**Kick-off: tethered inspection drone**

Our inspection crews need a caged quadcopter that flies inside ship tanks, holds and boilers. It replaces scaffolding and rope work for close visual inspection and mapping. We expect to build 50 a year.

**Use**
- It flies nose first through 600 × 800 mm manholes. Keep it within 440 mm wide and 350 mm high, and within 700 mm long for the carrying case.
- Aircraft mass without tether: 3.3 kg.
- It lifts 0.5 kg, the weight of the full 40 m tether, and holds a hover for an hour.
- The camera looks straight up, ahead and straight down, and stays level when the aircraft banks 12 degrees.
- Light: 10,000 lm in total, ahead, up and down, in air up to 40 °C.
- The memory card, and any air filter, are changed on site without tools.

**Knocks and loads**
- Bumps at 1 m/s against a flat wall or ceiling, or against a single pipe, must not stop the flight.
- Landing shock: 10 g, taken on two feet.
- A snagged tether pulls with 60 N, downward or straight aft.
- Dust and spray: IP43.

**What it must fit**
- Ground station: 400 V DC, 2,500 W continuous and 3,500 W for seconds. Supply and data share one pair.
- Tether: 3.5 mm across, 4 mm over its end sleeve, with a screen for earthing, an M12 power plug and a smallest bend radius of 14 mm at its centreline.
- Lidar: the 64-beam unit that our mapping software reads, 87 mm across, 58 mm high, 0.43 kg, with four M3 threads on a 44 mm square in its base.

Processes and suppliers are open.

**Design reasoning**

**What has to be lifted, and through what hole**

I start with the rotors, because the 440 mm width fixes them. Four in a rectangle means two openings side by side. With 7-inch propellers each opening is 182 mm across inside an 11 mm hoop, and the aircraft comes to 392 mm. Eight-inch propellers with the same gaps and hoops need about 443 mm, which is too wide. Five-inch ones have half the disc area, so hovering takes 40% more air power.

My mass tally is 3.7 kg, so with the tether I lift 4.2 kg, or 10.3 N a rotor. Through 0.0247 m² of disc the air moves at √(10.3 / (2 × 1.2 × 0.0247)) = 13 m/s, which is 136 W ideal. With blades at about 62% that becomes 220 W at the shaft. Near 15,400 rpm this is 0.14 N m. A 2814 outrunner of 1,100 rpm/V gives 8.7 mN m/A: 0.2 N m at 23 A and 0.26 N m at 30 A. Thrust follows torque, so four give about 60 N continuously against 41 N of weight. They drive the propellers directly on 5 mm shafts, each in two ball bearings.

**A cage that isn't a ball**

A free-turning spherical cage is the obvious protection. Even with the four rotors in a square at the same 188 mm spacing, their centres lie 133 mm from the middle, and the blades alone sweep a ball of 443 mm, too wide. Instead, two flat decks 37 mm apart form the frame and the hoops, and the propellers turn between them. Twelve thin rods run from the hoops and nose corners to a crown above and to the feet below.

The decks are 7075-T6, 1.2 mm thick, routed and anodised. Carbon plate would save about 240 g, but metal also carries away the lamps' heat, and it bends before it breaks. A pair of hoops bows at an estimated 520 N, reckoned at 9 mm wide; at 11 mm it holds more. A post between them is 5.6 mm from the blade tips, so about 2.8 J is absorbed before contact. At 3.6 mm it would be 520 N × 2 mm = 1.04 J less, about 1.8 J, which is no more than a bump at 1 m/s brings.

The rods are 3 mm pultruded carbon, bought cut to length and bonded into nylon sockets. The longest has 237 mm free. Taken as pinned, it breaks at 4 × 2.65 mm³ × 1,400 MPa / 237 = 63 N after bowing 34 mm, which is 1.05 J.

The motors hang from four-spoked carriers above the upper deck, on 8 mm spacers, so a carrier comes off with its motor and propeller once the rods above it are unscrewed and its leads unplugged. Carriers, mast plates, tray and gimbal bridge are routed phenolic laminate. It is light, but soft: a 7 × 4 mm spoke 82 mm long gives 1.4 to 5.7 N/mm, depending on how firmly its end is held. At 18 N the hub therefore rises 1 to 3 mm. The blades run about 20 mm below the upper deck, so they clear, but the vibration needs testing.

**400 V in, 25 V out**

Four motors at 23 A plus 6 A for everything else make 98 A at 25 V, or 2.45 kW. At 30 A a motor it is 126 A. One 1,750 W converter gives only 70 A, so two 16:1 units share the load and give 140 A. They sit in a milled 6061 housing under the tail, whose fins stand in the rear propellers' wash. The tether's M12 plug fits an inlet in its front, the screen earths it on a screw of its own, and the input board passes the pair's data to a modem. Past the tether's plug, the 400 V stays in that room. A keyed blind-mate plug takes the 25 V up through the deck as the housing is offered up. Each pole splits over two 100 A contacts and two 85 A terminals, 63 A each at the peak.

There is no battery. Thirty seconds of descent at 1 kW would need over 8 Wh; a pack that can give it so fast weighs well over 0.1 kg with its switching, and I am already heavy. A cut tether therefore drops the aircraft. So does a failed motor, which no pack would cure: the manual keeps everyone well clear of the space beneath it in flight.

**Where the tether pulls**

Hung at the tail plug, 0.5 kg would need 4.9 N × 0.2 m = 1 N m of constant trim. I bring the tether forward, down the pod's rear wall, to a clamp under the belly. An aluminium bar there spans two pillars from the lower deck, so a downward snag hangs on the pillars; an aft one leans on the pod as well. 60 N over 94 mm puts about 39 MPa into the bar where the tether's slot thins it, and the pull at the bell's lip, 30 mm ahead of the pillars' line, adds prying. A bell mouth of radius 12.5 mm bends the centreline at 14.25 mm, even when the tether trails straight aft. It clears the floor by 6.6 mm.

**Eyes and light**

To see straight up and down, the camera hangs in a notch in the nose of both decks. A fixed camera with mirrors or three cameras would avoid the gimbal, but would not stay level. Pitch runs ±90 degrees and roll ±15, with stops at ±20. Both axes use direct-drive gimbal motors of 0.03 N m with their own bearings and encoders. The largest load is the pitch motor's offset on the roll axis: 25 g at 28 mm is 0.007 N m, about 0.01 with the yoke's arm. Four foam pads of 12 × 10 × 5 mm give 0.17 × 480 / 5 = 16 N/mm, which puts the gimbal near 50 Hz, well below the rotors' 240 Hz or more in hover.

The lidar stands on a nylon pedestal, leaning back 10 degrees, under the crown. It fits: the collar is 87.8 mm across for its 87, and four M3 screws meet its 44 mm square. Two laser rangefinders measure up and down.

Each front corner carries a milled lamp with three LEDs. Of its 43 W about 24 are heat. Fins and lugs together shed an estimated 0.53 to 0.7 W/K, so it runs 35 to 45 K above the air. A thermistor dims it at 80 °C. Metal so hot burns a hand: each lamp bears the hot-surface sign on its outer side, and the manual has it cool before anyone touches it.

**Fifty a year**

At this volume I don't want a mould for each of some thirty shapes. Ducts, bumpers, sockets, feet, pod and the gimbal's bracket, yoke and camera shell are laser-sintered PA12, which also gives sloping bores and hooks without tooling. Flat parts are routed. Lamps, legs, camera face, anchor bar and converter housing are milled 6061, for heat or for threads.

**Keeping spray out, and getting in**

The pod holds computer, flight controller and power board, all hung from one tray under a hatch in the lower deck. No cable ends on the pod's shell, so it unscrews from the pillars once the lower rods and feet are off and the tether is out of its clamp and clips. Foam seals close round the leads where they enter it. Air enters through a foam filter and leaves by 0.7 mm slits under hoods. Between the decks the frame is open, and the controllers, lamp drivers and modem there are coated or potted.

Leads to nose and tail lie one above another between the duct walls, 3.4 mm apart. Motor leads are tied under a spoke.

Assembly runs: lower deck with posts and ducts, converter, harness, upper deck with mast and lidar, tray, lamps, rotors, gimbal, pod, cage. The filter goes in last. Filter cover and card door each have one thumb screw. Two screws and one plug free the gimbal.

**Check against the brief**

The model below still lacks two changes I call for: thicker rods with stronger sleeves, and sealed units in the waist. Both must be in before release.

- Width 392 of 440, height 303 of 350, length 603 of 700 mm: met. A 600 mm manhole leaves 104 mm a side.
- Mass 3.3 kg: missed. The tally is 3.7 kg, chiefly through the metal decks; to be weighed. Carbon decks wouldn't close the gap: will the buyer accept 3.7 kg plus what those two changes add?
- Lift 0.5 kg for an hour: met on paper, 0.14 of 0.2 N m; heating of motors, speed controllers and converters to be tested.
- Supply: hover takes 4 × 220 W + 150 W = 1.03 kW before losses, well within 2,500 W. The motors' rating, with converter loss, draws 6.3 A × 400 V = 2.52 kW. The station gives that only for seconds and no flight needs it for longer, so the flight controller must then limit the total current. The peak, 8.1 A × 400 V = 3.24 kW, leaves 260 W of the 3,500 W for the tether's loss, still to be worked out.
- Camera range: met, ±90 and ±15 degrees.
- Light: six times 2,100 lm, less a tenth in the windows, is 11,300 lm up to 35 °C. At 40 °C the lamps may dim to 88%, about 10,000 lm: no margin, to be tested, with larger fins worked out in case it falls short. On the ground they dim further.
- Flat wall at 1 m/s: 3.7 kg brings 1.85 J against about 2.8 J at one post: met on paper, to be tested. With the camera pitched about 45 degrees, the bumpers lead it by 4.9 mm; 4 mm shorter, they would let it touch the wall, for the gimbal can move 1 mm on its foam pads. That leaves the bumpers 3.9 mm to give, in which they must hold 1.85 J / 3.9 mm = 475 N on average: to be tested.
- Ceiling at 1 m/s: to be tested. The mast plates alone carry about 170 N at the crown's front, and would have to spring 2 × 1.85 J / 170 N = 22 mm; what the rods and the nylon crown add must be worked out first.
- Single pipe at 1 m/s: missed. Struck at mid-span, a rod's nylon sleeve begins to yield at an estimated 0.3 to 0.55 m/s, and the rod breaks at 0.65 to 0.8 m/s. Thicker rods and stronger sleeves are needed; sizes and mass are to be worked out.
- Landing at 10 g: 180 N a leg gives about 100 MPa in the leg, which yields at about 240; pod and feet to be tested.
- Snag of 60 N: to be tested, for the clamp's grip, the bell, the prying on the bar and the pod's hold against an aft pull.
- Tether bend: met, 14.25 mm at the bell. The clamp's slot is straight, because three 0.7 mm waves, 9 mm apart, would hold better but bend the tether to about 6 mm. The plain slot's grip is to be tested.
- IP43: pod and converter are built for it, to be tested. The open waist relies on coatings, so the aircraft as a whole doesn't meet it. Each unit there needs a sealed case or potting, and sealed plugs that still come apart; cooling is to be worked out.
- Filter and card without tools: met.

design.py (build123d, millimetres) builds the pieces and their assembly, and ends with product, the parts list, where each made piece names the folder of its shop programs. Its other words: bodies: what moves as one, the first standing still; joins: how the copies of a body hold; joints: a tree, each at 0 in the pose drawn; cables: drawn only; order: each copy with the way it comes from, and how far; show: about six seconds of the product at work; yearly: how many are made in a year; spec: the ratings, loads, sizes and flows of such a product; drives: what moves each axis; tools: tool points with their payload; balances: it walks, flies, swims or balances. Part 1 of 3:

FILE: design.py
"""Tethered, caged inspection quadcopter. The nose points to -y; the aircraft's left is +x."""
from collections import defaultdict
from contextlib import contextmanager
from math import atan2, cos, degrees, hypot, pi, radians, sin

from build123d import *


# Levels above the floor
DECK_T, GAP, UNDER = 1.2, 37, 128.5
LOW = UNDER + DECK_T
HIGH, MID = LOW + GAP, LOW + GAP / 2
TOP = HIGH + DECK_T
M4, M3, M3_CLEAR, M2, M2_CLEAR, INSERT_D, PILOT_D, TERMINAL_T, TOOTHED_T, WASHER_T = 4, 3, 3.2, 2, 2.2, 4, 1.7, 0.8, 0.6, 0.5

# Rotors and guards; angles are those of the left rear rotor
ROTOR_X, ROTOR_Y, DUCT_R, HOOP_R, DUCT_T = 94, 148, 91, 102, 1.3
HOOP_POST_R, HOOP_ANGLES = 97.5, (0, 45, 310)
SPOKE_R, SPOKE_ANGLES, SPOKE_W = 97, (90, 145, 230, 283), 7
FRONT_WALL, REAR_WALL = (141, 258), (87, 258)
EYE_BORE, TAIL_PEG, PEG_D = 6.9, (8, 277.5), 2.7  # an eye goes over a post's corners, however the post is turned
CARRIER_T, HUB_D, HUB_BORE, MOTOR_PCD = 4, 30, 8, 19
POST_FLATS, POST_THREAD, STUD_L, SPACER_D, SPACER_H = 5.5, 10, 6, 8, 8  # catalogue M3 standoffs
MOTOR_D, MOTOR_H, PROP_HUB_H, PROP_PITCH = 35, 30, 7, 101.6
BLADE = [(4, 8, 3.4), (20, 15, 2.6), (38, 20, 2.1), (56, 18, 1.7), (74, 13, 1.3), (88.7, 5, 0.9)]  # radius, chord, thickness
POWER_D, TIE_R = 3, 52  # leads of 2.5 mm2, and where the motor's are tied to the outer spoke
MOTOR_Z = TOP + SPACER_H
PROP_Z = MOTOR_Z - MOTOR_H - PROP_HUB_H / 2

# Deck outline
NOSE_Y, SIDE_X, TAIL_Y, TAIL_CORNER = -307, 159, 283, (90, 264)
NOSE_EDGE = [(96, NOSE_Y), (147.5, -283), (147.5, -262), (162, -236), (163, -214)]
NOSE_WINDOW = [(56, -297), (93, -297), (131, -279), (131, -263), (56, -263)]  # in the lower deck
NOTCH_W, NOTCH_Y, BAY_W, BAY_Y = 79, -243, 38, -221
BUMPER_X, BUMPER_Y, BUMPER_W, BUMPER_CROWN = (45, 90), -303, 11, 17
CHEEK_POSTS = [(47, -292), (45, -254)]
BODY_POSTS = [(68, 52), (75, 24), (35, 59)]
RANGE_X, RANGE_WINDOW, RANGE_SCREW_Y, RANGE_LENS_Y = 132, (22, 52), 18, 14
LEAD_IN, PLAY = 0.4, 0.25  # PLAY: a side, where a sintered piece takes another
HATCH, SIDE_WAY, TAIL_WAY = ((0, 0), (82, 98)), ((61, 0), (14, 62)), ((0, 225), (49, 11))  # ways through the lower deck: middle and size
TRAY, TRAY_T, TRAY_SCREW, TRAY_WAY, NUT_HOLE = (86, 104), 1.5, (47, 30), ((-10, 30), (12, 20)), 4.2
SEAL_T, SEAL_LAND, SEAL_GRIP = 3, 3.5, 0.4  # a seal's holes are narrower than its leads by the grip
FEED_Y, RIBBON_Y, RIBBON, ESC_LEAD_Y, TRAY_LEAD_Y = 11, 18, (1.3, 5.8), 26, 5  # where the leads stand in the ways
LIDAR_CABLE_D, GIMBAL_CABLE_D, NETWORK_D, WIRE_D, DATA_D = 4.5, 3, 3, 1.4, 2
GROMMET_AT, GROMMET_HOLE = (0, 85), 14
LAMP_CABLE_D, LAMP_TIES, LAMP_TIE_ANGLE, TIE_HOLE = 3, [(28, -228), (54, -246), (82, -255)], -33, 3.1  # where a lamp's cable is tied to the lower deck

# Lidar and mast
LIDAR_AT, LIDAR_TILT, LIDAR_D, LIDAR_H, LIDAR_SCREW = (0, -19, 195.5), 10, 87, 58.4, 22
PEDESTAL_R, COLLAR_H, SEAT_T, PEDESTAL_Y, PEDESTAL_SCREW = 46, 7, 3, -24, (38, 14)
MAST_W, MAST_T, CROWN_Z, CROWN_UNDER, CROWN_Y = 16, 2, 303, 287, -52
MAST_KNEE, MAST_HEEL, MAST_ARCH = (72, CROWN_Z), (196, 238), [(184, 221), (64, 278)]
MAST_FOOT_Y, MAST_FOOT_L, MAST_FOOT_H = (58, 190), 12, 17
CROWN_PINS = [(-26, 295), (43, 295), (124, 262), (176, 237)]
FOOT_PIN_Z = TOP + 11
MAST_PINS = CROWN_PINS + [(y, FOOT_PIN_Z) for y in MAST_FOOT_Y]

# Cage: each rod runs from a socket on a deck to the crown or to a foot (left side)
ROD_D, ROD_BORE, ROD_START, SOCKET_L, SOCKET_H, CROWN_SLEEVE, FOOT_SLEEVE, CROWN_PAD = 3, 3.2, 10, 34, 3.5, 30, 21, 4
CORNER, NOSE_SOCKET_H, NOSE_GROOVE = (142.5, -278), 8, (22, 2, 0.8)
NOSE_NODE, FRONT_NODE, REAR_NODE = Vector(13.5, -35, 298.5), Vector(13.5, -35, 292), Vector(13.5, 52, 295)
FOOT_X, FOOT_Y, FOOT_D, FOOT_H, FOOT_NODE_Z = 68, 60, 17, 16.5, 9
HOOP_X = ROTOR_X + HOOP_POST_R
RODS = {
    "upper nose": (Vector(*CORNER, TOP + NOSE_SOCKET_H), NOSE_NODE),
    "upper front": (Vector(HOOP_X, -ROTOR_Y, TOP + SOCKET_H), FRONT_NODE),
    "upper rear": (Vector(HOOP_X, ROTOR_Y, TOP + SOCKET_H), REAR_NODE),
    "lower nose": (Vector(*CORNER, UNDER - NOSE_SOCKET_H), Vector(FOOT_X, -FOOT_Y, FOOT_NODE_Z)),
    "lower front": (Vector(HOOP_X, -ROTOR_Y, UNDER - SOCKET_H), Vector(FOOT_X, -FOOT_Y, FOOT_NODE_Z)),
    "lower rear": (Vector(HOOP_X, ROTOR_Y, UNDER - SOCKET_H), Vector(FOOT_X, FOOT_Y, FOOT_NODE_Z)),
}
CROWN_FLOOR, NOSE_FLOOR, SIDE_FLOOR = 0, 5, 8  # from a node to its bore's floor: each rod runs through its sleeve into the pad or the foot

# Pod, legs and tether anchor
POD_W, POD_L, POD_Z, POD_CORNER, POD_ROUND, POD_WALL, POD_FLOOR = 146, 136, 38, 26, 14, 1.5, 2
PILLAR, PILLAR_L, LEG_RIB, CROSS_RIB = (47, 40), 80, 10, 6
RIB_H = UNDER - POD_Z - PILLAR_L
DOOR, DOOR_AT, DOOR_SCREW, DOOR_WAY = (32, 48, 3), (26, 77), (0, -18), ((0, 5), (24, 28))
CARD_TROUGH, EXTENDER, EXTENDER_X, EXTENDER_SCREW = (9, 10), (38, 18), -49.5, (15, 5)  # behind the door
CLIP_Z, CLIP_GAP = (62, 84), 3.2  # the tether's clips on the rear wall
SLIT, GRILLE, GRILLE_PITCH, GRILLE_ROWS, HOOD, HOOD_AT, HOOD_T = 0.7, 16, 1.7, 14, (38, 10, 36), (26, 88), 1.2  # the air outlets; no slit passes a 1 mm wire
POD_DRAINS, POD_DRAIN_L = [(25, 49), (25, -49), (32, 0), (56, 0)], 6  # in each bay between the ribs
LEG_T, LEG_ANGLE, LEG_SCREWS, LEG_TAB, LEG_PIN = 6, 19, (32, 41), (-2, 6, 6), (2, 11)
LEG_OUTLINE = [(LEG_TAB[0], LEG_TAB[2]), (LEG_TAB[1], LEG_TAB[2]), (LEG_TAB[1], 18), (45, 27), (45, POD_Z), (25, POD_Z), (LEG_TAB[0], 20)]
LEG_WINDOW = ((13, 25), (22, 29), 4.5)
ANCHOR, CLAMP, CLAMP_Y, CLAMP_X, TETHER_D, SLEEVED_D, CLAMP_SLOT = (104, 12, 6), (26, 30, 5), 3, 8.5, 3.5, 4, (4.5, 3.3)
BELL_R, BELL_T, GUSSET_T = 12.5, 5, 3  # the clamp's bell mouth
FAN_Y, FAN_SCREW, FAN_H, FILTER_D, FILTER_T = -12, 16, 10, 36, 6
COVER_D, COVER_T, COVER_SCREW, COVER_TONGUE = 42, 2, (-27, 0), (3, 12)  # under the filter

# Converter in the tail
HOUSING_H, HOUSING_FLOOR, LINER_T, FIN_R, FIN_ROOT, FIN_SLOT, FIN_PITCH, FIN_COUNT, FIN_FIRST = 39, 3.5, 1.5, 85, 92, 3, 4.5, 8, 2
HOUSING_Y, HOUSING_X = 207.5, 87
HOUSING_EDGE = [(HOUSING_X, HOUSING_Y), (HOUSING_X, 249), (80.5, 264), (64, 277)]
HOUSING_ROOM = [(28.5, 216), (44.5, 228.5), (61, 236), (78, 241), (78, 262), (63, 273.5)]
REAR_SCREW, REAR_RIB_R, REAR_RIB_BLEND, NUT_NOTCH = (0, 278), 3.5, 6, (8, 8, 4)  # the rear screw holds the deck down on the gasket's longest run
HOUSING_SCREWS = [(10, 211), (-10, 211), (83, 246), (-83, 246), REAR_SCREW]
GASKET_T, GASKET_SEAT, LEDGE_Y, LEDGE_H, DRAIN_AT, DRAIN_D = 2, (2, 1.3), HOUSING_ROOM[1][1], 8, (72, 250), 0.9
CONVERTER, CONVERTER_X, CONVERTER_Y, CONVERTER_SCREW, INPUT_SCREW, INPUT_BOARD = (61, 35, 7.4), 31.5, 254.5, (26, 13), (30, 12), (116, 33)
INPUT_NOTCH = (18, 6)  # the 400 V header stands back by its depth, so that its plug clears the tail plug's flange
SOCKET_Z, EARTH_AT, EARTH_THREAD = 25, (8, 222), 5.2  # the socket has the M12 x 1.5 panel thread
TETHER_PLUG_L, LAMP_PLUG_L = 45, 32
TAIL_NOSE, TAIL_FLANGE, TAIL_SCREW_X, TAIL_PINS, TAIL_PIN_D = (48, 10, 11), (67, 14, 4.7), 28.5, (19.5, 10.5), 5  # the plug on the converter: plus outside, minus inside
TAIL_SOCKET, TAIL_STUD_X, TAIL_EAR, TAIL_KEY, SIGNAL_X, SIGNAL_D = (54, 15, 13), 32, (9, 3), 3, 2, 1.6  # its socket on the lower deck
HOUSING_Z = UNDER - LINER_T - HOUSING_H

# Boards
BOARD_T, POWER_BOARD, STACK, STACK_GAP, FC_PITCH, BOBBIN_H = 1.6, (80, 96), (29, 43), 25, 30.5, 12
POWER_EAR, EAR_POST, FEED_X, FEED_BLOCK, FEED_LUG = (112, 37), (32, 9), 48.5, (10, 10, 6), (7, 12, 1)  # the screw terminals under the power board's ears
FEED_PIN, FEED_PIN_PITCH, FEED_HOLE = (1.1, 1.1, 3), 4.435, 1.85  # the terminals' catalogue pattern
ESC_PLUG_Y, OUTLETS = 27.5, {"left lamp": (15, 43), "lidar": (5, 43), "modem": (-5, 43), "right lamp": (-15, 43), "flight controller": (5, -43), "gimbal": (-5, -43), "computer": (-15, -43)}
COMPUTER, COMPUTER_LEG, SINK_H, NETWORK_Y, MODEM, MODEM_Y, MODEM_SCREW_X = (79, 100, 14), 8, 18, 0, (70, 44, 14), -17, 28
ESC_AT, DRIVER_SCREW = (107, 30), (84, 18)
TRAY_Z = UNDER - TRAY_T
POWER_Z = TRAY_Z - STACK_GAP - BOARD_T
SINK_Z = POWER_Z - COMPUTER_LEG - COMPUTER[2] - SINK_H

# Lamps
LAMP_AT, LAMP_W, LAMP_PAD, LAMP_PAD_T, LAMP_TILT, LAMP_BACK = (161, -288, MID), 26, (20, 29.5), 7, 20, 15
LAMP_RECESS, LAMP_RECESS_W, LAMP_RECESS_CORNER, WINDOW_T, WINDOW_PITCH = 3.5, 23, 5.5, 1.5, 21.5
LAMP_SLOT, LAMP_SLOT_PITCH, LAMP_SLOT_Z, LAMP_NOTCH = 4.763, 6.15, (16, 17.2, 28), 7.5
LUG_L, LUG_W, LUG_H, LUG_PITCH = 11, 10, 8, 12  # the pitch of the lugs' two screws
LUG_AT = (CORNER[0] - LAMP_AT[0], CORNER[1] - LAMP_AT[1])
LED_BOARD, LED_BOARD_T, LED_SCREW, LED_PAD = 21, 1, (7.4, -3), (3.6, 7.6)
LED_WIRE, LED_WIRE_D, SLEEVE_L = (0, 8.5), 3, 12
LUG_HOLES = [LUG_AT, (LUG_AT[0], LUG_AT[1] + LUG_PITCH)]
SCOOP_R, BOOT, BOOT_SEAT, LAMP_PORT_Y, LAMP_PORT_D = 10, (22, 28.5, 14), 13.5, 22, 8  # the boot and its M8 socket
SENSOR_AT, SENSOR_THREAD = (-LAMP_W / 2, 6.5, 0), 4.2

# Gimbal
GIMBAL_Z, PITCH_Y, HEAD, HEAD_R, HEAD_WALL, HEAD_FRONT, FACE_T, LENS_D = 151, -284, 45, 3, 2, 19, 4, 19
GM_D, GM_H, GM_PCD, GM_BORE, GM_SEAT = 26, 12, 16, 5, 2.5  # gimbal motor, and the wall under its screws' heads
CAP_HOLE, CAP_NECK, CAP_BARB, CAP_NOTCH = 21, 5, 0.5, (6, 1)
ROLL_STOP, STOP_W, STOP_R, STOP_L = 20, 4, 16, 8
SLEEVE_H, MOUNT_PLAY = 3, 1  # how far the gimbal may move on its dampers
YOKE_T, YOKE_Y, YOKE_BAR = 4, PITCH_Y + 26, 17
BRIDGE_T, BRIDGE_X, BRIDGE_Y, BRIDGE_SCREW, PAD = 2, (37, 54), (-286, -243, -224), (12, -230), (12, 10, 5)
PADS = [(47, -278), (29, -236)]
CAMERA_SCREW, CAMERA_Y, FACE_SCREW, FACE_THREAD = 12, -9, (-14.5, 16.5), 5.2
SPIGOT_H, SPIGOT_R, FACE_WALL, FACE_RIB, FACE_BOSS_D, LENS_PLAY = 6.5, 2, 1.5, 5.2, 4.8, 0.1  # behind the camera's face
FACE_CHAMFER, FACE_SEAM, FACE_DIMPLE = 1.5, (38, 1, 1.2, 0.5), (18, 3.6)  # the seam's square, corner, width and depth
CONTROLLER, CONTROLLER_SCREW, CONTROLLER_BOSS, COAX_PLUG = (30, 24, 8), (11.5, 7.5), 5, (4, 2)  # on the roll bracket's back
GIMBAL_PORT, GIMBAL_PLUG, ROLL_PORT_X, YOKE_CLIP = (-6, (8, 3)), (10, 9, 6), 7, (-26, -10.3)
ROLL_Y = YOKE_Y + YOKE_T + GM_H
BRIDGE_Z = TOP + PAD[2]

UP, DOWN, AHEAD, ASTERN = (0, 0, 1), (0, 0, -1), (0, -1, 0), (0, 1, 0)
ON = (Align.CENTER, Align.CENTER, Align.MIN)
BELOW = (Align.CENTER, Align.CENTER, Align.MAX)
SIDES = (1, -1)
QUARTERS = [(1, -1), (-1, -1), (1, 1), (-1, 1)]  # front left, front right, rear left, rear right


def polar(r, angle):
    return r * cos(radians(angle)), r * sin(radians(angle))


def on_rotor(r, angle):
    x, y = polar(r, angle)
    return ROTOR_X + x, ROTOR_Y + y


def both(*points):
    return [(s * x, y) for x, y in points for s in SIDES]


def four(*points):
    return [(sx * x, sy * y) for x, y in points for sx, sy in QUARTERS]


def symmetric(half):
    return list(half) + [(-x, y) for x, y in reversed(half) if x]


def corners(sketch):
    """The vertices at which a sketch's outline turns sharply."""
    found = []
    for vertex in sketch.vertices():
        p = Vector(vertex)
        ways = [e.tangent_at(t) for e in sketch.edges() for t in (0, 1) if (e.position_at(t) - p).length < 1e-4]
        if len(ways) == 2 and abs(ways[0].dot(ways[1])) < 0.9999:
            found.append(vertex)
    return found


ROTORS = four((ROTOR_X, ROTOR_Y))
CAGE_POSTS = four(on_rotor(HOOP_POST_R, HOOP_ANGLES[0]))
SPOKE_POSTS = four(*[on_rotor(SPOKE_R, a) for a in SPOKE_ANGLES])
BUMPERS = both(*[(x, BUMPER_Y) for x in BUMPER_X])
PLAIN_POSTS = four(*[on_rotor(HOOP_POST_R, a) for a in HOOP_ANGLES[1:]], *BODY_POSTS) + BUMPERS + both(CHEEK_POSTS[0])
BRIDGE_POSTS = both(CHEEK_POSTS[1])
POSTS = CAGE_POSTS + SPOKE_POSTS + PLAIN_POSTS + BRIDGE_POSTS
LAMP_SCREWS = both((CORNER[0], CORNER[1] + LUG_PITCH))
DECK_TIES = [Pos(s * x, y) * Rot(0, 0, s * LAMP_TIE_ANGLE) for x, y in LAMP_TIES for s in SIDES]
PEDESTAL_SCREWS = [(x, PEDESTAL_Y + y) for x, y in four(PEDESTAL_SCREW)]
DECK_NUTS = four(TRAY_SCREW) + HOUSING_SCREWS
TAIL_STUDS, TAIL_SCREWS = [both((x, TAIL_WAY[0][1])) for x in (TAIL_STUD_X, TAIL_SCREW_X)]
STACK_POSTS, FEEDS = four(STACK) + both(EAR_POST), four((FEED_X, FEED_Y))
EXTENDER_HOLES = [(EXTENDER_SCREW[0], s * EXTENDER_SCREW[1]) for s in SIDES]
EXTENDER_SCREWS = [(EXTENDER_X + x, DOOR_AT[0] + y) for x, y in EXTENDER_HOLES]
MOTOR_SCREWS = four(polar(MOTOR_PCD / 2, 45))
GM_SCREWS = four(polar(GM_PCD / 2, 45))
SPIGOT_W = HEAD - 2 * (HEAD_WALL + PLAY)
FACE_HOLES = [(SPIGOT_W / 2, s * FACE_SCREW[1], -HEAD_FRONT - FACE_SCREW[0]) for s in SIDES]
BRICKS = [Pos(s * CONVERTER_X, CONVERTER_Y) * Rot(0, 0, 180 * (s < 0)) for s in SIDES]
CONVERTER_STUDS = [(INPUT_SCREW[0] - CONVERTER_X, s * INPUT_SCREW[1]) for s in SIDES]
BRICK_SCREWS = [(s * CONVERTER_X + x, CONVERTER_Y + y) for s in SIDES for x, y in four(CONVERTER_SCREW)]
LED_SCREWS = [LED_SCREW, (-LED_SCREW[0], -LED_SCREW[1])]
WINDOW_SCREWS = four((WINDOW_PITCH / 2, WINDOW_PITCH / 2))
LIDAR = Pos(LIDAR_AT) * Rot(-LIDAR_TILT, 0, 0)
SENSOR_SEAT = Plane(SENSOR_AT, UP, (-1, 0, 0))
DOOR_SEAT = Plane((-POD_W / 2, *DOOR_AT), AHEAD, (-1, 0, 0))
CONTROLLER_SEAT = Plane((0, YOKE_T + CONTROLLER_BOSS, 1), (-1, 0, 0), ASTERN)  # from the roll motor's seat
LAMP_FACES = [Plane((0, 0, 0), (1, 0, 0), AHEAD)] + [Plane((0, LAMP_PAD[0], s * LAMP_PAD[1]), (s, 0, 0), (0, -sin(radians(LAMP_TILT)), s * cos(radians(LAMP_TILT)))) for s in SIDES]


# ---- Frame
def deck_outline():
    with BuildSketch() as outline:
        waist = on_rotor(HOOP_POST_R, HOOP_ANGLES[2])[1]
        Polygon(*symmetric([*NOSE_EDGE, (SIDE_X, -waist), (SIDE_X, waist), (102, 220), (102, 255), TAIL_CORNER]), align=None)
        with BuildLine():
            tail = ThreePointArc(TAIL_CORNER, (0, TAIL_Y), (-TAIL_CORNER[0], TAIL_CORNER[1]))
            Line(tail @ 1, tail @ 0)
        make_face()
        with Locations(*ROTORS):
            Circle(HOOP_R)
            Circle(DUCT_R, mode=Mode.SUBTRACT)
        with Locations((0, NOTCH_Y)):
            RectangleRounded(NOTCH_W, 100, 10, align=(Align.CENTER, Align.MAX), mode=Mode.SUBTRACT)
        with Locations((0, BAY_Y)):
            Rectangle(BAY_W, 40, align=(Align.CENTER, Align.MAX), mode=Mode.SUBTRACT)
        fillet(corners(outline.sketch_local), 3)
    return outline.sketch


def deck(window_x, holes, bores, ways=(), windows=()):
    """bores: the places of the holes of each size, other than the M3 clearance."""
    outline = deck_outline()
    with BuildPart() as plate:
        with BuildSketch():
            add(outline)
            with Locations((window_x, 0)):
                RectangleRounded(*RANGE_WINDOW, 4, mode=Mode.SUBTRACT)
            with Locations(*POSTS, *both(CORNER, TAIL_PEG), (-window_x, RANGE_SCREW_Y), (-window_x, -RANGE_SCREW_Y), *holes):
                Circle(M3_CLEAR / 2, mode=Mode.SUBTRACT)
            for at, size in ways:
                with Locations(at):
                    RectangleRounded(*size, 4, mode=Mode.SUBTRACT)
            for d, spots in bores.items():
                with Locations(*spots):
                    Circle(d / 2, mode=Mode.SUBTRACT)
        extrude(amount=DECK_T)
        for points in windows:
            with BuildSketch() as window:
                Polygon(*points, align=None)
                fillet(window.vertices(), 4)
                mirror(about=Plane.YZ)
            extrude(amount=DECK_T, both=True, mode=Mode.SUBTRACT)
    return plate.part


def make_upper_deck():
    return deck(-RANGE_X, PEDESTAL_SCREWS + [(0, y) for y in MAST_FOOT_Y] + four(DRIVER_SCREW), {GROMMET_HOLE: [GROMMET_AT]})


def make_lower_deck():
    ties = [tuple((tie * Pos(0, s * TIE_HOLE)).position)[:2] for tie in DECK_TIES for s in SIDES]
    ways = [HATCH, TAIL_WAY] + [(at, SIDE_WAY[1]) for at in both(SIDE_WAY[0])]
    return deck(RANGE_X, four(PILLAR) + LAMP_SCREWS + ties, {NUT_HOLE: DECK_NUTS, M3: TAIL_STUDS}, ways, [NOSE_WINDOW])


def make_tray():
    """Power board, flight controller and computer hang from it in the pod, where their plugs lie open; it comes down with them and the modem, and bares the pedestal's screws"""
    with BuildPart() as tray:
        with BuildSketch() as plan:
            Rectangle(*TRAY)
            Rectangle(2 * TRAY_SCREW[0] + 12, 2 * TRAY_SCREW[1] + 12)
            fillet(plan.vertices(), 3)
            with Locations(*STACK_POSTS, *four(TRAY_SCREW), *both((MODEM_SCREW_X, MODEM_Y))):
                Circle(M3_CLEAR / 2, mode=Mode.SUBTRACT)
            with Locations(TRAY_WAY[0]):
                RectangleRounded(*TRAY_WAY[1], 4, mode=Mode.SUBTRACT)
        extrude(amount=TRAY_T)
    return tray.part


def half_seal(way, holes):
    """Closed-cell foam, stuck over a way once its leads are laid; the other half is the same piece turned over. holes: y, width and length of each group of leads"""
    with BuildPart() as seal:
        with BuildSketch():
            RectangleRounded(way[0] + 2 * SEAL_LAND, way[1] + 2 * SEAL_LAND, 3)
            for y, width, length in holes:
                with Locations((0, y)):
                    if width == length:
                        Circle((width - SEAL_GRIP) / 2, mode=Mode.SUBTRACT)
                    else:
                        SlotOverall(max(width, length) - SEAL_GRIP, min(width, length) - SEAL_GRIP, rotation=90 * (length > width), mode=Mode.SUBTRACT)
            split(bisect_by=Plane.YZ)
        extrude(amount=SEAL_T)
    return seal.part


def side_seal(cable_d):
    pair = (2 * POWER_D, POWER_D)
    return half_seal(SIDE_WAY[1], [(0, cable_d, cable_d)] + [(s * y, *size) for y, size in ((FEED_Y, pair), (RIBBON_Y, RIBBON), (ESC_LEAD_Y, pair)) for s in SIDES])


def make_left_seal():
    return side_seal(LIDAR_CABLE_D)


def make_right_seal():
    return side_seal(GIMBAL_CABLE_D)


def make_tray_seal():
    return half_seal(TRAY_WAY[1], [(TRAY_LEAD_Y, NETWORK_D, NETWORK_D), (-TRAY_LEAD_Y, 2 * WIRE_D, WIRE_D)])


def eye_bore():
    """A round bore for a post between the decks, with a lead-in at each end."""
    with BuildPart() as bore:
        Cylinder(EYE_BORE / 2, GAP)
        with Locations(*[Plane((0, 0, s * GAP / 2), z_dir=(0, 0, -s)) for s in SIDES]):
            Cone(EYE_BORE / 2 + LEAD_IN, EYE_BORE / 2 - LEAD_IN, 2 * LEAD_IN, align=ON)
    return bore.part


def post_bore(length):
    """A hexagon with a lead-in at each end; it keeps a standoff from turning."""
    flats = POST_FLATS + 2 * PLAY
    with BuildPart() as bore:
        with BuildSketch():
            RegularPolygon(flats / 2, 6, major_radius=False)
        extrude(amount=length / 2, both=True)
        with Locations(*[Plane((0, 0, s * length / 2), z_dir=(0, 0, -s)) for s in SIDES]):
            Cone(flats / 2 + 0.7, flats / 2 - 0.1, 2 * LEAD_IN, align=ON)
    return bore.part


def duct_wall(span, tail):
    """A thin wall round the inner side of a rotor, with an eye on each post and at each end; it serves either way up."""
    eyes, eye_r, bore = [on_rotor(SPOKE_R, a) for a in SPOKE_ANGLES if span[0] < a < span[1]], SPOKE_R - DUCT_R - DUCT_T / 2, eye_bore()
    hub, end = Vector(ROTOR_X, ROTOR_Y), Vector(BODY_POSTS[0])
    root = hub + (end - hub).normalized() * SPOKE_R
    with BuildPart() as wall:
        with BuildSketch():
            with BuildLine():
                CenterArc(hub, DUCT_R + DUCT_T / 2, span[0], span[1] - span[0])
            trace(line_width=DUCT_T)
            if tail:  # half of the tail's back wall
                with BuildLine():
                    Polyline(eyes[0], (TAIL_CORNER[0] - 2, TAIL_CORNER[1] - 2), (48, TAIL_Y - 8), (1, TAIL_Y - 3))
                    offset(amount=DUCT_T / 2, side=Side.BOTH)
                make_face()
                with Locations(TAIL_PEG):
                    Circle(PEG_D / 2 + 1)
            with Locations(*eyes):
                Circle(eye_r)
            SlotCenterPoint((root + end) / 2, end, 2 * eye_r)  # the last eye reaches back to a post of the body
        extrude(amount=GAP / 2, both=True)
        with Locations(*eyes, end):
            add(bore, mode=Mode.SUBTRACT)
        if tail:  # its free end is pegged into both decks
            with Locations(TAIL_PEG):
                Cylinder(PEG_D / 2, GAP + 2 * DECK_T - PLAY)
            chamfer(wall.edges().group_by(Axis.Z)[0] + wall.edges().group_by(Axis.Z)[-1], LEAD_IN)
            with Locations(*[Plane((*REAR_SCREW, s * GAP / 2), z_dir=(0, 0, -s)) for s in SIDES]):  # room for the nut of the housing's rear screw
                Box(*NUT_NOTCH, align=ON, mode=Mode.SUBTRACT)
    return wall.part


def make_front_duct_wall():
    return duct_wall(FRONT_WALL, False)


def make_rear_duct_wall():
    return duct_wall(REAR_WALL, True)


def make_side_panel():
    (x, y), bore = on_rotor(HOOP_POST_R, HOOP_ANGLES[2]), eye_bore()
    with BuildPart() as panel:
        with BuildSketch():
            with Locations((x + 1, 0)):
                Rectangle(1.6, 2 * y)
            with Locations((x, y), (x, -y)):
                Circle(EYE_BORE / 2 + 1.5)
            with Locations((ROTOR_X, ROTOR_Y), (ROTOR_X, -ROTOR_Y)):
                Circle(DUCT_R - 0.2, mode=Mode.SUBTRACT)
        extrude(amount=GAP / 2, both=True)
        with Locations((x, y), (x, -y)):
            add(bore, mode=Mode.SUBTRACT)
        with BuildSketch(Plane.YZ.offset(x - 2)):
            with GridLocations(42, 7, 3, 4):
                SlotOverall(36, 3)
        extrude(amount=6, mode=Mode.SUBTRACT)
    return panel.part


def make_bumper():
    """A sleeve on a nose post, with a crowned bow that covers both decks' edges and stands ahead of the camera at any pitch."""
    edge, h, bore = NOSE_Y - BUMPER_Y - 0.2, GAP / 2 + DECK_T + 0.5, eye_bore()
    with BuildPart() as bumper:
        with BuildSketch(Plane.YZ):
            with BuildLine():
                Polyline((edge - 2.5, h), (edge, h), (edge, GAP / 2), (5, GAP / 2), (5, -GAP / 2), (edge, -GAP / 2), (edge, -h), (edge - 2.5, -h))
                ThreePointArc((edge - 2.5, -h), (-BUMPER_CROWN, 0), (edge - 2.5, h))
            make_face()
            with BuildLine():
                ThreePointArc((edge - 1, 14), (3 - BUMPER_CROWN, 0), (edge - 1, -14))
                Line((edge - 1, -14), (edge - 1, 14))
            make_face(mode=Mode.SUBTRACT)
        extrude(amount=BUMPER_W / 2, both=True)
        fillet(bumper.edges().filter_by(Axis.Z).group_by(Axis.Y)[-1], 4.5)
        add(bore, mode=Mode.SUBTRACT)
    return bumper.part


def make_cheek():
    """The origin is its rear post; the front one stands further out, 2 mm clear of the yoke's swing."""
    front, bore = Vector(CHEEK_POSTS[0]) - Vector(CHEEK_POSTS[1]), eye_bore()
    with BuildPart() as cheek:
        with BuildSketch():
            Polygon((2.6, 0), (front.X + 2.6, front.Y), (front.X + 4.4, front.Y), (4.4, 0), align=None)
            with Locations((0, 0), front):
                Circle(EYE_BORE / 2 + 1.25)
        extrude(amount=GAP / 2, both=True)
        with Locations((0, 0), front):
            add(bore, mode=Mode.SUBTRACT)
    return cheek.part


def make_motor_carrier():
    with BuildPart() as carrier:
        with BuildSketch() as plan:
            Circle(HUB_D / 2)
            for angle in SPOKE_ANGLES:
                with Locations(polar(SPOKE_R / 2, angle)):
                    SlotCenterToCenter(SPOKE_R, SPOKE_W, rotation=angle)
            fillet(corners(plan.sketch_local), 2)
            Circle(HUB_BORE / 2, mode=Mode.SUBTRACT)
            with Locations(*MOTOR_SCREWS, *[polar(SPOKE_R, a) for a in SPOKE_ANGLES]):
                Circle(M3_CLEAR / 2, mode=Mode.SUBTRACT)
        extrude(amount=CARRIER_T / 2, both=True)
    return carrier.part


# ---- Lidar pedestal and mast
def make_pedestal():
    seat = Pos(0, LIDAR_AT[1] - PEDESTAL_Y, LIDAR_AT[2] - TOP) * Rot(-LIDAR_TILT, 0, 0)
    with BuildPart() as pedestal:
        with Locations(seat):
            with Locations((0, 0, COLLAR_H)):
                Cylinder(PEDESTAL_R, 50, align=BELOW)
            Cylinder(LIDAR_D / 2 + 0.4, COLLAR_H, align=ON, mode=Mode.SUBTRACT)
            with Locations((0, 0, COLLAR_H)):
                Cone(LIDAR_D / 2, LIDAR_D / 2 + 1, 1, align=BELOW, mode=Mode.SUBTRACT)
            Cylinder(22, SEAT_T, align=BELOW, mode=Mode.SUBTRACT)
            with Locations((0, 0, -SEAT_T)):
                Cylinder(PEDESTAL_R - 2, 50, align=BELOW, mode=Mode.SUBTRACT)
            with Locations(*four((LIDAR_SCREW, LIDAR_SCREW))):
                Cylinder(M3_CLEAR / 2, SEAT_T, align=BELOW, mode=Mode.SUBTRACT)
            with Locations((0, 0, 3.2)), PolarLocations(PEDESTAL_R - 1, 24):  # vents in the collar
                Box(4, 4.5, 4, mode=Mode.SUBTRACT)
            with Locations((0, 0, -1)):  # seam under the collar
                Torus(PEDESTAL_R, 0.5, mode=Mode.SUBTRACT)
            with Locations((0, PEDESTAL_R, 0)):  # gate for the lidar's plug
                Box(18, 12, COLLAR_H, align=ON, mode=Mode.SUBTRACT)
        split(bisect_by=Plane.XY)
        with BuildSketch(Plane.XZ.offset(25)):  # air inlet
            RectangleRounded(50, 28, 3)
        extrude(amount=30, mode=Mode.SUBTRACT)
        with BuildSketch():
            for x, y in four(PEDESTAL_SCREW):
                with Locations((x * 1.02, y)):
                    SlotOverall(10, 8.5, rotation=degrees(atan2(y, x)))
        extrude(amount=8)
        with Locations(*four(PEDESTAL_SCREW)):
            Cylinder(INSERT_D / 2, 6.5, align=ON, mode=Mode.SUBTRACT)
    return pedestal.part


def make_mast_plate():
    """Drawn flat: x is the aircraft's y, and y its height."""
    front, rear = [(y - MAST_FOOT_L / 2, y + MAST_FOOT_L / 2) for y in MAST_FOOT_Y]
    with BuildPart() as plate:
        with BuildSketch() as side:
            Polygon((CROWN_Y, CROWN_UNDER), (front[0] - 2, CROWN_UNDER), (front[0] - 2, TOP), (front[1], TOP), *MAST_ARCH[::-1], (rear[0], TOP), (rear[1], TOP), MAST_HEEL, MAST_KNEE, (CROWN_Y, CROWN_Z), align=None)
            fillet(side.vertices(), 2)
            with Locations(*MAST_PINS):
                Circle(M3_CLEAR / 2, mode=Mode.SUBTRACT)
        extrude(amount=MAST_T)
    return plate.part


def make_crown():
    """The hollow spine between the mast plates."""
    leg, bore = MAST_FOOT_Y[0] - MAST_FOOT_L / 2, post_bore(MAST_W)
    with BuildPart() as crown:
        with BuildSketch(Plane.YZ) as side:
            Polygon((CROWN_Y, CROWN_UNDER), (leg, CROWN_UNDER), (leg, 258), (MAST_ARCH[1][0], 258), *MAST_ARCH[::-1], (MAST_HEEL[0], MAST_ARCH[0][1]), MAST_HEEL, MAST_KNEE, (CROWN_Y, CROWN_Z), align=None)
            solid = side.sketch_local
            add(offset(solid, amount=-1.6, kind=Kind.INTERSECTION, mode=Mode.PRIVATE), mode=Mode.SUBTRACT)
            with Locations(*CROWN_PINS):
                Rectangle(10, 40)
            add(solid, mode=Mode.INTERSECT)
        extrude(amount=MAST_W / 2, both=True)
        with Locations(Plane.YZ), Locations(*CROWN_PINS):
            add(bore, mode=Mode.SUBTRACT)
    return crown.part


def make_mast_foot():
    bore = post_bore(MAST_W)
    with BuildPart() as foot:
        Box(MAST_W, MAST_FOOT_L, MAST_FOOT_H, align=ON)
        chamfer(foot.edges().filter_by(Axis.X).group_by(Axis.Z)[-1], 2)
        with Locations(Plane.YZ), Locations((0, FOOT_PIN_Z - TOP)):
            add(bore, mode=Mode.SUBTRACT)
        Cylinder(INSERT_D / 2, 6, align=ON, mode=Mode.SUBTRACT)
    return foot.part


# ---- Cage
def rod_way(rod):
    return (RODS[rod][1] - RODS[rod][0]).normalized()


def rod_floor(rod):
    return CROWN_FLOOR if "upper" in rod else NOSE_FLOOR if "nose" in rod else SIDE_FLOOR


def rod_length(rod):
    """Cut to whole millimetres, a little short of the bores' floors."""
    return int((RODS[rod][1] - RODS[rod][0]).length - ROD_START - rod_floor(rod) - 0.2)


def socket_height(rod):
    return NOSE_SOCKET_H if "nose" in rod else SOCKET_H


def guard_rod(rod):
    with BuildPart() as stick:
        Cylinder(ROD_D / 2, rod_length(rod), align=ON)
    return stick.part


def rod_bore(axis, floor, mouth):
    with BuildPart() as bore:
        with Locations(axis.offset(floor)):
            Cylinder(ROD_BORE / 2, mouth, align=ON)
        with Locations(axis.offset(mouth - LEAD_IN)):
            Cone(ROD_BORE / 2, ROD_BORE / 2 + 2 * LEAD_IN, 2 * LEAD_IN, align=ON)
    return bore.part


def deck_socket(rod, width):
    """A pad for one screw, with a sleeve that rises toward +x at the rod's slope."""
    way, height = rod_way(rod), socket_height(rod)
    axis = Plane((0, 0, height), (0, 1, 0), (hypot(way.X, way.Y), 0, abs(way.Z)))
    with BuildPart() as socket:
        with BuildSketch(axis):
            RectangleRounded(width, width - 1, 2.5)
        extrude(amount=SOCKET_L)
        chamfer(socket.faces().sort_by(Axis(axis.origin, axis.z_dir))[-1].edges(), 0.6)
        with BuildSketch():
            with Locations((1.5, 0)):
                SlotCenterToCenter(3, width + 0.4)
        extrude(amount=height)
        add(rod_bore(axis, ROD_START, SOCKET_L), mode=Mode.SUBTRACT)
        with Locations((0, 0, height)):
            Cylinder(3, 20, align=ON, mode=Mode.SUBTRACT)
        Hole(M3_CLEAR / 2)
        if "nose" in rod:  # a groove along each flank
            with BuildSketch(*[Plane(axis.from_local_coords((s * width / 2, 0, 0.55 * SOCKET_L)), axis.z_dir, (0, s, 0)) for s in SIDES]):
                SlotOverall(*NOSE_GROOVE[:2])
            extrude(amount=-NOSE_GROOVE[2], mode=Mode.SUBTRACT)
    return socket.part


def sleeves(origin, rods, length):
    """Sleeves that leave the rods' inner ends toward the decks, and their bores."""
    axes = [Plane(RODS[rod][1] - Vector(origin), z_dir=-rod_way(rod)) for rod in rods]
    with BuildPart() as outside:
        for k, axis in enumerate(axes):
            with Locations(axis):
                Cone(3.4 - 0.1 * k, 3, length, align=ON)
    return outside.part, [rod_bore(axis, rod_floor(rod), length) for rod, axis in zip(rods, axes)]


def crown_socket(pin, rods, side):
    """A pad on the mast plate's outer face; the origin is its screw."""
    outside, bores = sleeves((MAST_W / 2 + MAST_T, *pin), rods, CROWN_SLEEVE)
    nodes = [(RODS[rod][1].Y - pin[0], RODS[rod][1].Z - pin[1]) for rod in rods]
    with BuildPart() as socket:
        with BuildSketch(Plane.YZ):
            for k, node in enumerate(nodes):
                SlotCenterPoint(Vector(node) / 2, node, 9 - 0.2 * k)
        extrude(amount=CROWN_PAD)
        with Locations(Plane.YZ.offset(CROWN_PAD)), Locations(*nodes):
            Cone(4.1, 2.8, 3, align=ON)
        add(outside)
        add(bores, mode=Mode.SUBTRACT)
        with Locations(Plane.YZ):
            Cylinder(M3_CLEAR / 2, CROWN_PAD, align=ON, mode=Mode.SUBTRACT)
        if side < 0:
            mirror(about=Plane.YZ, mode=Mode.REPLACE)
    return socket.part


def leg_plane(sx, sy):
    """A leg's middle plane at its foot: x runs in toward the pod, y up."""
    inward = Vector(-sx * sin(radians(LEG_ANGLE)), -sy * cos(radians(LEG_ANGLE)), 0)
    return Plane((0, 0, 0), inward, inward.cross(Vector(UP)))


def foot(sy, rods, side):
    outside, bores = sleeves((FOOT_X, sy * FOOT_Y, 0), rods, FOOT_SLEEVE)
    plane = leg_plane(1, sy)
    inboard = Plane(plane.from_local_coords(LEG_PIN), z_dir=plane.z_dir * sy)
    with BuildPart() as shoe:
        Cylinder(FOOT_D / 2 + 0.5, FOOT_H, align=ON)
        fillet(shoe.edges().group_by(Axis.Z)[0], 5)
        fillet(shoe.edges().group_by(Axis.Z)[-1], 1.5)
        add(outside)
        add(bores, mode=Mode.SUBTRACT)
        with BuildSketch(plane):
            with Locations(((LEG_TAB[0] + LEG_TAB[1]) / 2, LEG_TAB[2])):
                Rectangle(LEG_TAB[1] - LEG_TAB[0] + 2 * PLAY, 20, align=(Align.CENTER, Align.MIN))
        extrude(amount=LEG_T / 2 + PLAY, both=True, mode=Mode.SUBTRACT)
        with Locations(inboard):
            Cylinder(M3_CLEAR / 2, 12, align=ON, mode=Mode.SUBTRACT)
        with Locations(inboard.offset(LEG_T / 2 + 3)):
            Cylinder(3, 6, align=ON, mode=Mode.SUBTRACT)
        if side < 0:
            mirror(about=Plane.YZ, mode=Mode.REPLACE)
    return shoe.part


def make_upper_nose_rod():
    return guard_rod("upper nose")


def make_upper_front_rod():
    return guard_rod("upper front")


def make_upper_rear_rod():
    return guard_rod("upper rear")


def make_lower_nose_rod():
    return guard_rod("lower nose")


def make_lower_side_rod():
    return guard_rod("lower front")


def make_upper_nose_socket():
    return deck_socket("upper nose", 10)


def make_upper_front_socket():
    return deck_socket("upper front", 8)


def make_upper_rear_socket():
    return deck_socket("upper rear", 8)


def make_lower_nose_socket():
    return deck_socket("lower nose", 10)


def make_lower_side_socket():
    return deck_socket("lower front", 8)


def make_left_twin_socket():
    return crown_socket(CROWN_PINS[0], ["upper nose", "upper front"], 1)


def make_right_twin_socket():
    return crown_socket(CROWN_PINS[0], ["upper nose", "upper front"], -1)


def make_left_crown_socket():
    return crown_socket(CROWN_PINS[1], ["upper rear"], 1)


def make_right_crown_socket():
    return crown_socket(CROWN_PINS[1], ["upper rear"], -1)


def make_left_front_foot():
    return foot(-1, ["lower nose", "lower front"], 1)


def make_right_front_foot():
    return foot(-1, ["lower nose", "lower front"], -1)


def make_left_rear_foot():
    return foot(1, ["lower rear"], 1)


def make_right_rear_foot():
    return foot(1, ["lower rear"], -1)


# ---- Pod, legs and tether anchor
LEGS = [Pos(sx * FOOT_X, sy * FOOT_Y) * leg_plane(sx, sy).location for sx, sy in QUARTERS]
LEG_HOLES = [tuple((leg * Pos(u, 0)).position)[:2] for leg in LEGS for u in LEG_SCREWS]
FAN_SCREWS = [(x, FAN_Y + y) for x, y in four((FAN_SCREW, FAN_SCREW))]


def make_leg():
    """Drawn flat: x runs in toward the pod, y is the height above the floor."""
    a, b, width = LEG_WINDOW
    with BuildPart() as leg:
        with BuildSketch() as side:
            Polygon(*LEG_OUTLINE, align=None)
            fillet(side.vertices().sort_by_distance((*LEG_OUTLINE[2], 0))[0], 3.5)
            fillet(corners(side.sketch_local), 1)
            SlotCenterPoint((Vector(a) + Vector(b)) / 2, b, width, mode=Mode.SUBTRACT)
            with Locations(LEG_PIN):
                Circle(M3 / 2, mode=Mode.SUBTRACT)
        extrude(amount=LEG_T / 2, both=True)
        with Locations(*[Plane((u, POD_Z, 0), z_dir=AHEAD) for u in LEG_SCREWS]):
            Cylinder(M3 / 2, 6, align=ON, mode=Mode.SUBTRACT)
    return leg.part


def vent_hood():
    """It stands over a grille in the pod's rear wall and opens downward, so that spray can't reach the slits"""
    width, depth, height = HOOD
    with BuildPart() as hood:
        for wall, mode in ((0, Mode.ADD), (HOOD_T, Mode.SUBTRACT)):
            with BuildSketch(Plane.YZ):
                Polygon((0, 0), (depth - wall, 0), (depth - wall, height - depth - wall / 2), (0, height - 1.5 * wall), align=None)
            extrude(amount=width / 2 - wall, both=True, mode=mode)
    return hood.part

def make_pod():
    depth, door, hood = UNDER - POD_Z, Plane(Pos(0, 0, -POD_Z) * DOOR_SEAT.location), vent_hood()
    hoods, cover_screw = [(s * HOOD_AT[0], POD_L / 2, HOOD_AT[1] - POD_Z) for s in SIDES], (COVER_SCREW[0], FAN_Y + COVER_SCREW[1])
    with BuildPart() as room:
        with BuildSketch(Plane.XY.offset(POD_FLOOR)):
            RectangleRounded(POD_W - 2 * POD_WALL, POD_L - 2 * POD_WALL, POD_CORNER - POD_WALL)
        extrude(amount=depth)
        fillet(room.edges().group_by(Axis.Z)[0], POD_ROUND - POD_FLOOR)
        with BuildSketch():  # ribs lead a landing from the legs into the pillars and the walls
            for sx, sy in QUARTERS:
                foot = Vector(sx * FOOT_X, sy * FOOT_Y)
                end = foot + leg_plane(sx, sy).x_dir * FOOT_Y / cos(radians(LEG_ANGLE))
                SlotCenterPoint((foot + end) / 2, end, LEG_RIB)
            with Locations((0, PILLAR[1]), (0, -PILLAR[1])):
                Rectangle(POD_W, CROSS_RIB)
            with Locations(*four(PILLAR)):
                Circle(6)
            with Locations(cover_screw):
                Circle(4.5)
        extrude(amount=RIB_H, mode=Mode.SUBTRACT)
    with BuildPart() as pod:
        with BuildSketch():
            RectangleRounded(POD_W, POD_L, POD_CORNER)
        extrude(amount=depth)
        fillet(pod.edges().group_by(Axis.Z)[0], POD_ROUND)
        add(room.part, mode=Mode.SUBTRACT)
        with Locations((0, FAN_Y)):  # a collar, open below, grips the filter and leads its air to the fan
            Cylinder(FILTER_D / 2 + 1.2, SINK_Z - FAN_H - 1 - POD_Z, align=ON)
            Cylinder(FILTER_D / 2 - 0.2, depth, align=ON, mode=Mode.SUBTRACT)
        with Locations((0, FAN_Y, FILTER_T)), PolarLocations(0, 3, angular_range=180):  # a spider keeps it out of the fan
            Box(FILTER_D + 1, POD_WALL, POD_FLOOR, align=ON)
        with Locations((COVER_D / 2 + 0.5, FAN_Y)):  # a pocket for the cover's tongue
            Box(COVER_TONGUE[0] + 2, COVER_TONGUE[1] + 4, 2 * COVER_T, align=(Align.MIN, Align.CENTER, Align.MAX))
            Box(COVER_TONGUE[0], COVER_TONGUE[1] + 2 * PLAY, COVER_T + PLAY, align=(Align.MIN, Align.CENTER, Align.MAX), mode=Mode.SUBTRACT)
        with Locations(cover_screw):
            Cylinder(INSERT_D / 2, RIB_H - POD_WALL, align=ON, mode=Mode.SUBTRACT)
        with BuildSketch():
            with Locations(*four(PILLAR), *LEG_HOLES):
                Circle(M3_CLEAR / 2)
            with Locations(*both(*POD_DRAINS)):
                Rectangle(POD_DRAIN_L, SLIT)
        extrude(amount=RIB_H, mode=Mode.SUBTRACT)
        with BuildSketch(Plane.XZ.offset(-POD_L / 2)):
            with Locations(*[(x, z + HOOD[2] / 2 + 1.5) for x, _, z in hoods]), GridLocations(GRILLE + POD_WALL, GRILLE_PITCH, 2, GRILLE_ROWS):
                Rectangle(GRILLE, SLIT)
        extrude(amount=POD_WALL, mode=Mode.SUBTRACT)
        with Locations(*hoods):
            add(hood)
        with BuildSketch(*[Plane((0, POD_L / 2, z - POD_Z)) for z in CLIP_Z]):
            SlotCenterPoint((0, 1), (0, 2.2), SLEEVED_D + 3.2)
            split(bisect_by=Plane.ZX.offset(-1))
            with Locations((0, SLEEVED_D / 2 + 0.2)):
                Circle(SLEEVED_D / 2 + 0.1, mode=Mode.SUBTRACT)
                Polygon((CLIP_GAP / 2, 0), (CLIP_GAP / 2, 2), (CLIP_GAP, 4), (-CLIP_GAP, 4), (-CLIP_GAP / 2, 2), (-CLIP_GAP / 2, 0), align=None, mode=Mode.SUBTRACT)
        extrude(amount=3, both=True)
        with Locations(door), Locations((0, DOOR_WAY[0][1] - DOOR_WAY[1][1] / 2 - POD_WALL)):  # a trough behind the sill catches a dropped card
            Box(DOOR_WAY[1][0] + 2 * POD_WALL, *CARD_TROUGH, align=(Align.CENTER, Align.MIN, Align.MAX))
        with BuildSketch(door):
            with Locations(DOOR_WAY[0]):
                RectangleRounded(*DOOR_WAY[1], 3)
        extrude(amount=POD_WALL - CARD_TROUGH[1], mode=Mode.SUBTRACT)
        with Locations(door), Locations(DOOR_SCREW):
            Cylinder(4.5, 8, align=BELOW)
            Cylinder(INSERT_D / 2, 8, align=BELOW, mode=Mode.SUBTRACT)
        with Locations(*[(x, y, depth) for x, y in four(*BODY_POSTS[:2])]):  # closed cups in the rim key on these screw heads
            Cylinder(4.6, 4.8, align=BELOW)
            Cylinder(3.2, 3.4, align=BELOW, mode=Mode.SUBTRACT)
    return pod.part


def make_card_door():
    """It covers the way to the computer's memory card; its tongue hooks up behind the pod's wall."""
    top, back = DOOR_WAY[0][1] + DOOR_WAY[1][1] / 2 - PLAY, POD_WALL + PLAY
    with BuildPart() as door:
        with BuildSketch():
            RectangleRounded(*DOOR[:2], 3)
        extrude(amount=DOOR[2])
        chamfer(door.edges().group_by(Axis.Z)[-1], 0.6)
        with BuildSketch(Plane.XY.offset(DOOR[2])):
            with Locations(DOOR_WAY[0]):
                RectangleRounded(*DOOR_WAY[1], 2)
        extrude(amount=-1, mode=Mode.SUBTRACT)
        with BuildSketch(Plane.YZ):
            Polygon((top - 3, 0), (top - 3, -back - 1.5), (top + 3, -back - 1.5), (top + 3, -back - LEAD_IN), (top + 2, -back), (top, -back), (top, 0), align=None)
        extrude(amount=8, both=True)
        with Locations(DOOR_SCREW):
            Hole(M3_CLEAR / 2)
    return door.part


def make_air_filter():
    """Open-cell foam that keeps dust and splashes out of the pod's inlet; it is changed from below"""
    return ring(FILTER_D, 0, 0, FILTER_T)


def make_filter_cover():
    """A grid under the filter, held by its tongue and one thumb screw"""
    with BuildPart() as cover:
        with BuildSketch():
            Circle(COVER_D / 2)
            SlotCenterPoint(Vector(COVER_SCREW) / 2, COVER_SCREW, 10)
            Rectangle(COVER_D / 2 + COVER_TONGUE[0], COVER_TONGUE[1], align=(Align.MIN, Align.CENTER))
            with Locations(COVER_SCREW):
                Circle(M3_CLEAR / 2, mode=Mode.SUBTRACT)
        extrude(amount=COVER_T)
        chamfer(cover.edges().filter_by(Axis.Y).group_by(Axis.X)[-1].sort_by(Axis.Z)[0], LEAD_IN)
        with BuildSketch():
            with GridLocations(0, 5, 1, 6):
                Rectangle(FILTER_D, 3.5)
            Circle(FILTER_D / 2 - 1.5, mode=Mode.INTERSECT)
        extrude(amount=COVER_T, mode=Mode.SUBTRACT)
    return cover.part


def make_anchor_bar():
    """It spans the two rear pillars. The sleeved tether lies in its straight slot, 0.7 proud, and the cap squeezes it."""
    with BuildPart() as bar:
        with BuildSketch() as plan:
            Rectangle(*ANCHOR[:2])
            with Locations((0, CLAMP_Y)):
                Rectangle(*CLAMP[:2])
            fillet([v for v in plan.vertices() if abs(v.X) < CLAMP[0] and abs(v.Y) < ANCHOR[1] - 1], 3.5)
            fillet(corners(plan.sketch_local), 2)
            with Locations(*both((PILLAR[0], 0))):
                Circle(M3_CLEAR / 2, mode=Mode.SUBTRACT)
            with Locations(*both((CLAMP_X, CLAMP_Y))):
                Circle(M3 / 2, mode=Mode.SUBTRACT)
        extrude(amount=ANCHOR[2])
        with Locations((0, CLAMP_Y, ANCHOR[2])):
            Box(CLAMP_SLOT[0], CLAMP[1], CLAMP_SLOT[1], align=BELOW, mode=Mode.SUBTRACT)
    return bar.part


def make_anchor_cap():
    """Its bell mouth flares through 180 degrees: down, sideways or straight aft, the tether bends on no less than four diameters. Two thumb screws free it."""
    throat, mouth = SLEEVED_D / 2, Plane((0, CLAMP_Y + CLAMP[1] / 2 + PLAY, -CLAMP_SLOT[1] / 2))
    crest, rim = throat + BELL_R, throat + 2 * BELL_R
    with BuildPart() as hollow:
        with BuildSketch(mouth):
            with Locations((crest, 0)):
                Circle(BELL_R - BELL_T)
        revolve(axis=Axis(mouth.origin, ASTERN))
        split(bisect_by=Plane.XY.offset(CLAMP[2]))
    with BuildPart() as cap:
        with BuildSketch(mouth):
            with BuildLine():
                ThreePointArc((throat, 0), (crest, BELL_R), (rim, 0))
                ThreePointArc((rim, 0), (rim - BELL_T / 2, -BELL_T / 2), (rim - BELL_T, 0))
                Line((rim - BELL_T, 0), (throat, 0))
            make_face()
        revolve(axis=Axis(mouth.origin, ASTERN))
        add(hollow.part, mode=Mode.SUBTRACT)
        split(bisect_by=Plane.XY.offset(PLAY - ANCHOR[2]))
        with BuildSketch(Plane.YZ):  # a gusset props the bell against the clamp
            y, z = mouth.origin.Y, mouth.origin.Z
            Polygon((CLAMP_Y, CLAMP[2]), (y + BELL_R / 2, CLAMP[2]), (y + BELL_R - 2, z + crest), (y + BELL_R / 2, z + rim - BELL_T), (y, z + rim - BELL_T / 2), align=None)
        extrude(amount=GUSSET_T / 2, both=True)
        with Locations(mouth):  # the tether is laid in through this gap
            Box(SLEEVED_D + 0.2, 2 * BELL_R, ANCHOR[2], align=(Align.CENTER, Align.MIN, Align.MAX), mode=Mode.SUBTRACT)
        with BuildSketch():
            with Locations((0, CLAMP_Y)):
                RectangleRounded(CLAMP[0], CLAMP[1] + 2 * PLAY, 2)
            with Locations(*both((CLAMP_X, CLAMP_Y))):
                Circle(M3_CLEAR / 2, mode=Mode.SUBTRACT)
        extrude(amount=CLAMP[2])
    return cap.part


# ---- Converter housing
def housing_outline(radius):
    with BuildSketch() as outline:
        Polygon(*symmetric(HOUSING_EDGE), align=None)
        with Locations(*both((ROTOR_X, ROTOR_Y))):
            Circle(radius, mode=Mode.SUBTRACT)
        fillet(corners(outline.sketch_local), 2)
        with Locations(REAR_SCREW):
            Circle(REAR_RIB_R)
        fillet(corners(outline.sketch_local), REAR_RIB_BLEND)
    return outline.sketch


def housing_room(front=HOUSING_Y, wider=0):
    """The 400 V room behind that y; widened, it is the gasket's seat."""
    with BuildSketch() as room:
        Polygon(*symmetric(HOUSING_ROOM), align=None)
        split(bisect_by=Plane.ZX.offset(front))
        fillet(room.vertices(), 5)
        if wider:
            offset(amount=wider)
    return room.sketch


def make_converter_housing():
    outline = housing_outline(FIN_R)
    pockets = [(HOUSING_FLOOR, housing_room(LEDGE_Y)), (LEDGE_H, housing_room()), (HOUSING_H - GASKET_SEAT[1], housing_room(wider=GASKET_SEAT[0]))]
    with BuildPart() as housing:
        extrude(outline, amount=HOUSING_H)
        with BuildSketch(*[Plane.XY.offset(FIN_FIRST + k * FIN_PITCH) for k in range(FIN_COUNT)]):
            with Locations(*both((ROTOR_X, ROTOR_Y))):
                Circle(FIN_ROOT)
        extrude(amount=FIN_SLOT, mode=Mode.SUBTRACT)
        for floor, pocket in pockets:
            with BuildSketch(Plane.XY.offset(floor)):
                add(pocket)
            extrude(amount=HOUSING_H, mode=Mode.SUBTRACT)
        with Locations(*HOUSING_SCREWS):
            Cylinder(M3_CLEAR / 2, HOUSING_H, align=ON, mode=Mode.SUBTRACT)
        with Locations((*EARTH_AT, LEDGE_H)):  # the ledge round it is masked from the anodising
            Cylinder(M3 / 2, EARTH_THREAD, align=BELOW, mode=Mode.SUBTRACT)
        with Locations(*TAIL_SCREWS):
            Cylinder(M3 / 2, LEDGE_H, align=ON, mode=Mode.SUBTRACT)
        with Locations(*BRICK_SCREWS):
            Cylinder(M3_CLEAR / 2, HOUSING_FLOOR, align=ON, mode=Mode.SUBTRACT)
        with Locations(*both(DRAIN_AT)):
            Cylinder(DRAIN_D / 2, HOUSING_FLOOR, align=ON, mode=Mode.SUBTRACT)
        with Locations(Plane((0, HOUSING_Y, SOCKET_Z), z_dir=ASTERN)):
            Cylinder(6, 10, align=ON, mode=Mode.SUBTRACT)
    return housing.part


def lid_sheet(outline, thickness, play, screws=()):
    """A sheet over the 400 V room; its one way is wider than the tail plug's nose by play, so that it lifts off."""
    with BuildPart() as sheet:
        with BuildSketch():
            add(outline)
            with Locations(TAIL_WAY[0]):
                RectangleRounded(TAIL_NOSE[0] + play, TAIL_NOSE[1] + play, 4 + play / 2, mode=Mode.SUBTRACT)
            for screw in screws:
                with Locations(screw):
                    Circle(M3_CLEAR / 2, mode=Mode.SUBTRACT)
        extrude(amount=thickness)
    return sheet.part


def make_liner():
    """The insulating lid between the 400 V room and the conducting deck"""
    return lid_sheet(housing_outline(FIN_ROOT - 1), LINER_T, 2 * PLAY, HOUSING_SCREWS)


def make_gasket():
    """Closed-cell foam under the liner; the seat and the tail plug's flange squeeze it by 35%, and it grips the plug's nose"""
    return lid_sheet(housing_room(wider=GASKET_SEAT[0] - 0.2), GASKET_T, -SEAL_GRIP)


# ---- Boards, bare
def board(outlines, holes):
    with BuildPart() as pcb:
        with BuildSketch() as plan:
            for size in outlines:
                Rectangle(*size)
            fillet(plan.vertices(), 3)
            with Locations(*holes):
                Circle(M3_CLEAR / 2, mode=Mode.SUBTRACT)
        extrude(amount=BOARD_T)
    return pcb.part


def make_power_board():
    bare = board([POWER_BOARD, POWER_EAR], STACK_POSTS + four((FC_PITCH / 2, FC_PITCH / 2)))
    with BuildPart() as pcb:
        add(bare)
        with Locations(*FEEDS), GridLocations(FEED_PIN_PITCH, FEED_PIN_PITCH, 3, 3):
            Hole(FEED_HOLE / 2)
    return pcb.part


def make_input_board():
    bare = board([INPUT_BOARD], four(INPUT_SCREW))
    with BuildPart() as pcb:
        add(bare)
        with BuildSketch(), Locations((0, -INPUT_BOARD[1] / 2)):
            RectangleRounded(INPUT_NOTCH[0], 2 * INPUT_NOTCH[1], 1)
        extrude(amount=BOARD_T, mode=Mode.SUBTRACT)
    return pcb.part


def octagon(width, corner):
    a, b = width / 2, width / 2 - corner
    return [(a, -b), (a, b), (b, a), (-b, a), (-a, b), (-a, -b), (-b, -a), (b, -a)]


def make_led_board():
    with BuildPart() as pcb:
        with BuildSketch():
            Polygon(*octagon(LED_BOARD, 5), align=None)
            with Locations(*LED_SCREWS):
                Circle(M2_CLEAR / 2, mode=Mode.SUBTRACT)
            with Locations(LED_WIRE):
                Circle(LED_WIRE_D / 2 - 0.5, mode=Mode.SUBTRACT)
        extrude(amount=LED_BOARD_T)
    return pcb.part


# ---- Lamps
def lamp_profile():
    """The body seen from the side: x is the depth behind the front face, y the height."""
    pad = LAMP_FACES[1]
    front, rear, under = [pad.from_local_coords((0, v, w)) for v, w in ((-LAMP_W / 2, 0), (LAMP_W / 2, 0), (LAMP_W / 2, -LAMP_PAD_T))]
    knee = under.Z - (under.Y - LAMP_BACK) * sin(radians(LAMP_TILT)) / cos(radians(LAMP_TILT))
    half = [(0, LAMP_W / 2), (front.Y, front.Z), (rear.Y, rear.Z), (under.Y, under.Z), (LAMP_BACK, knee)]
    with BuildSketch() as side:
        Polygon(*[(y, -z) for y, z in half], *half[::-1], align=None)
        fillet([v for v in side.vertices() if abs(v.X - LAMP_BACK) < 0.01], 5)
        with Locations((LAMP_BACK + SCOOP_R / 2, 0)):
            Circle(SCOOP_R, mode=Mode.SUBTRACT)
    return side.sketch


def lamp_lugs():
    with BuildSketch() as lugs:
        with Locations(*[(LUG_AT[1] + LUG_PITCH / 2, s * (GAP - LUG_H) / 2) for s in SIDES]):
            RectangleRounded(LUG_W - 0.4 + LUG_PITCH, LUG_H, 1.5)
    return lugs.sketch
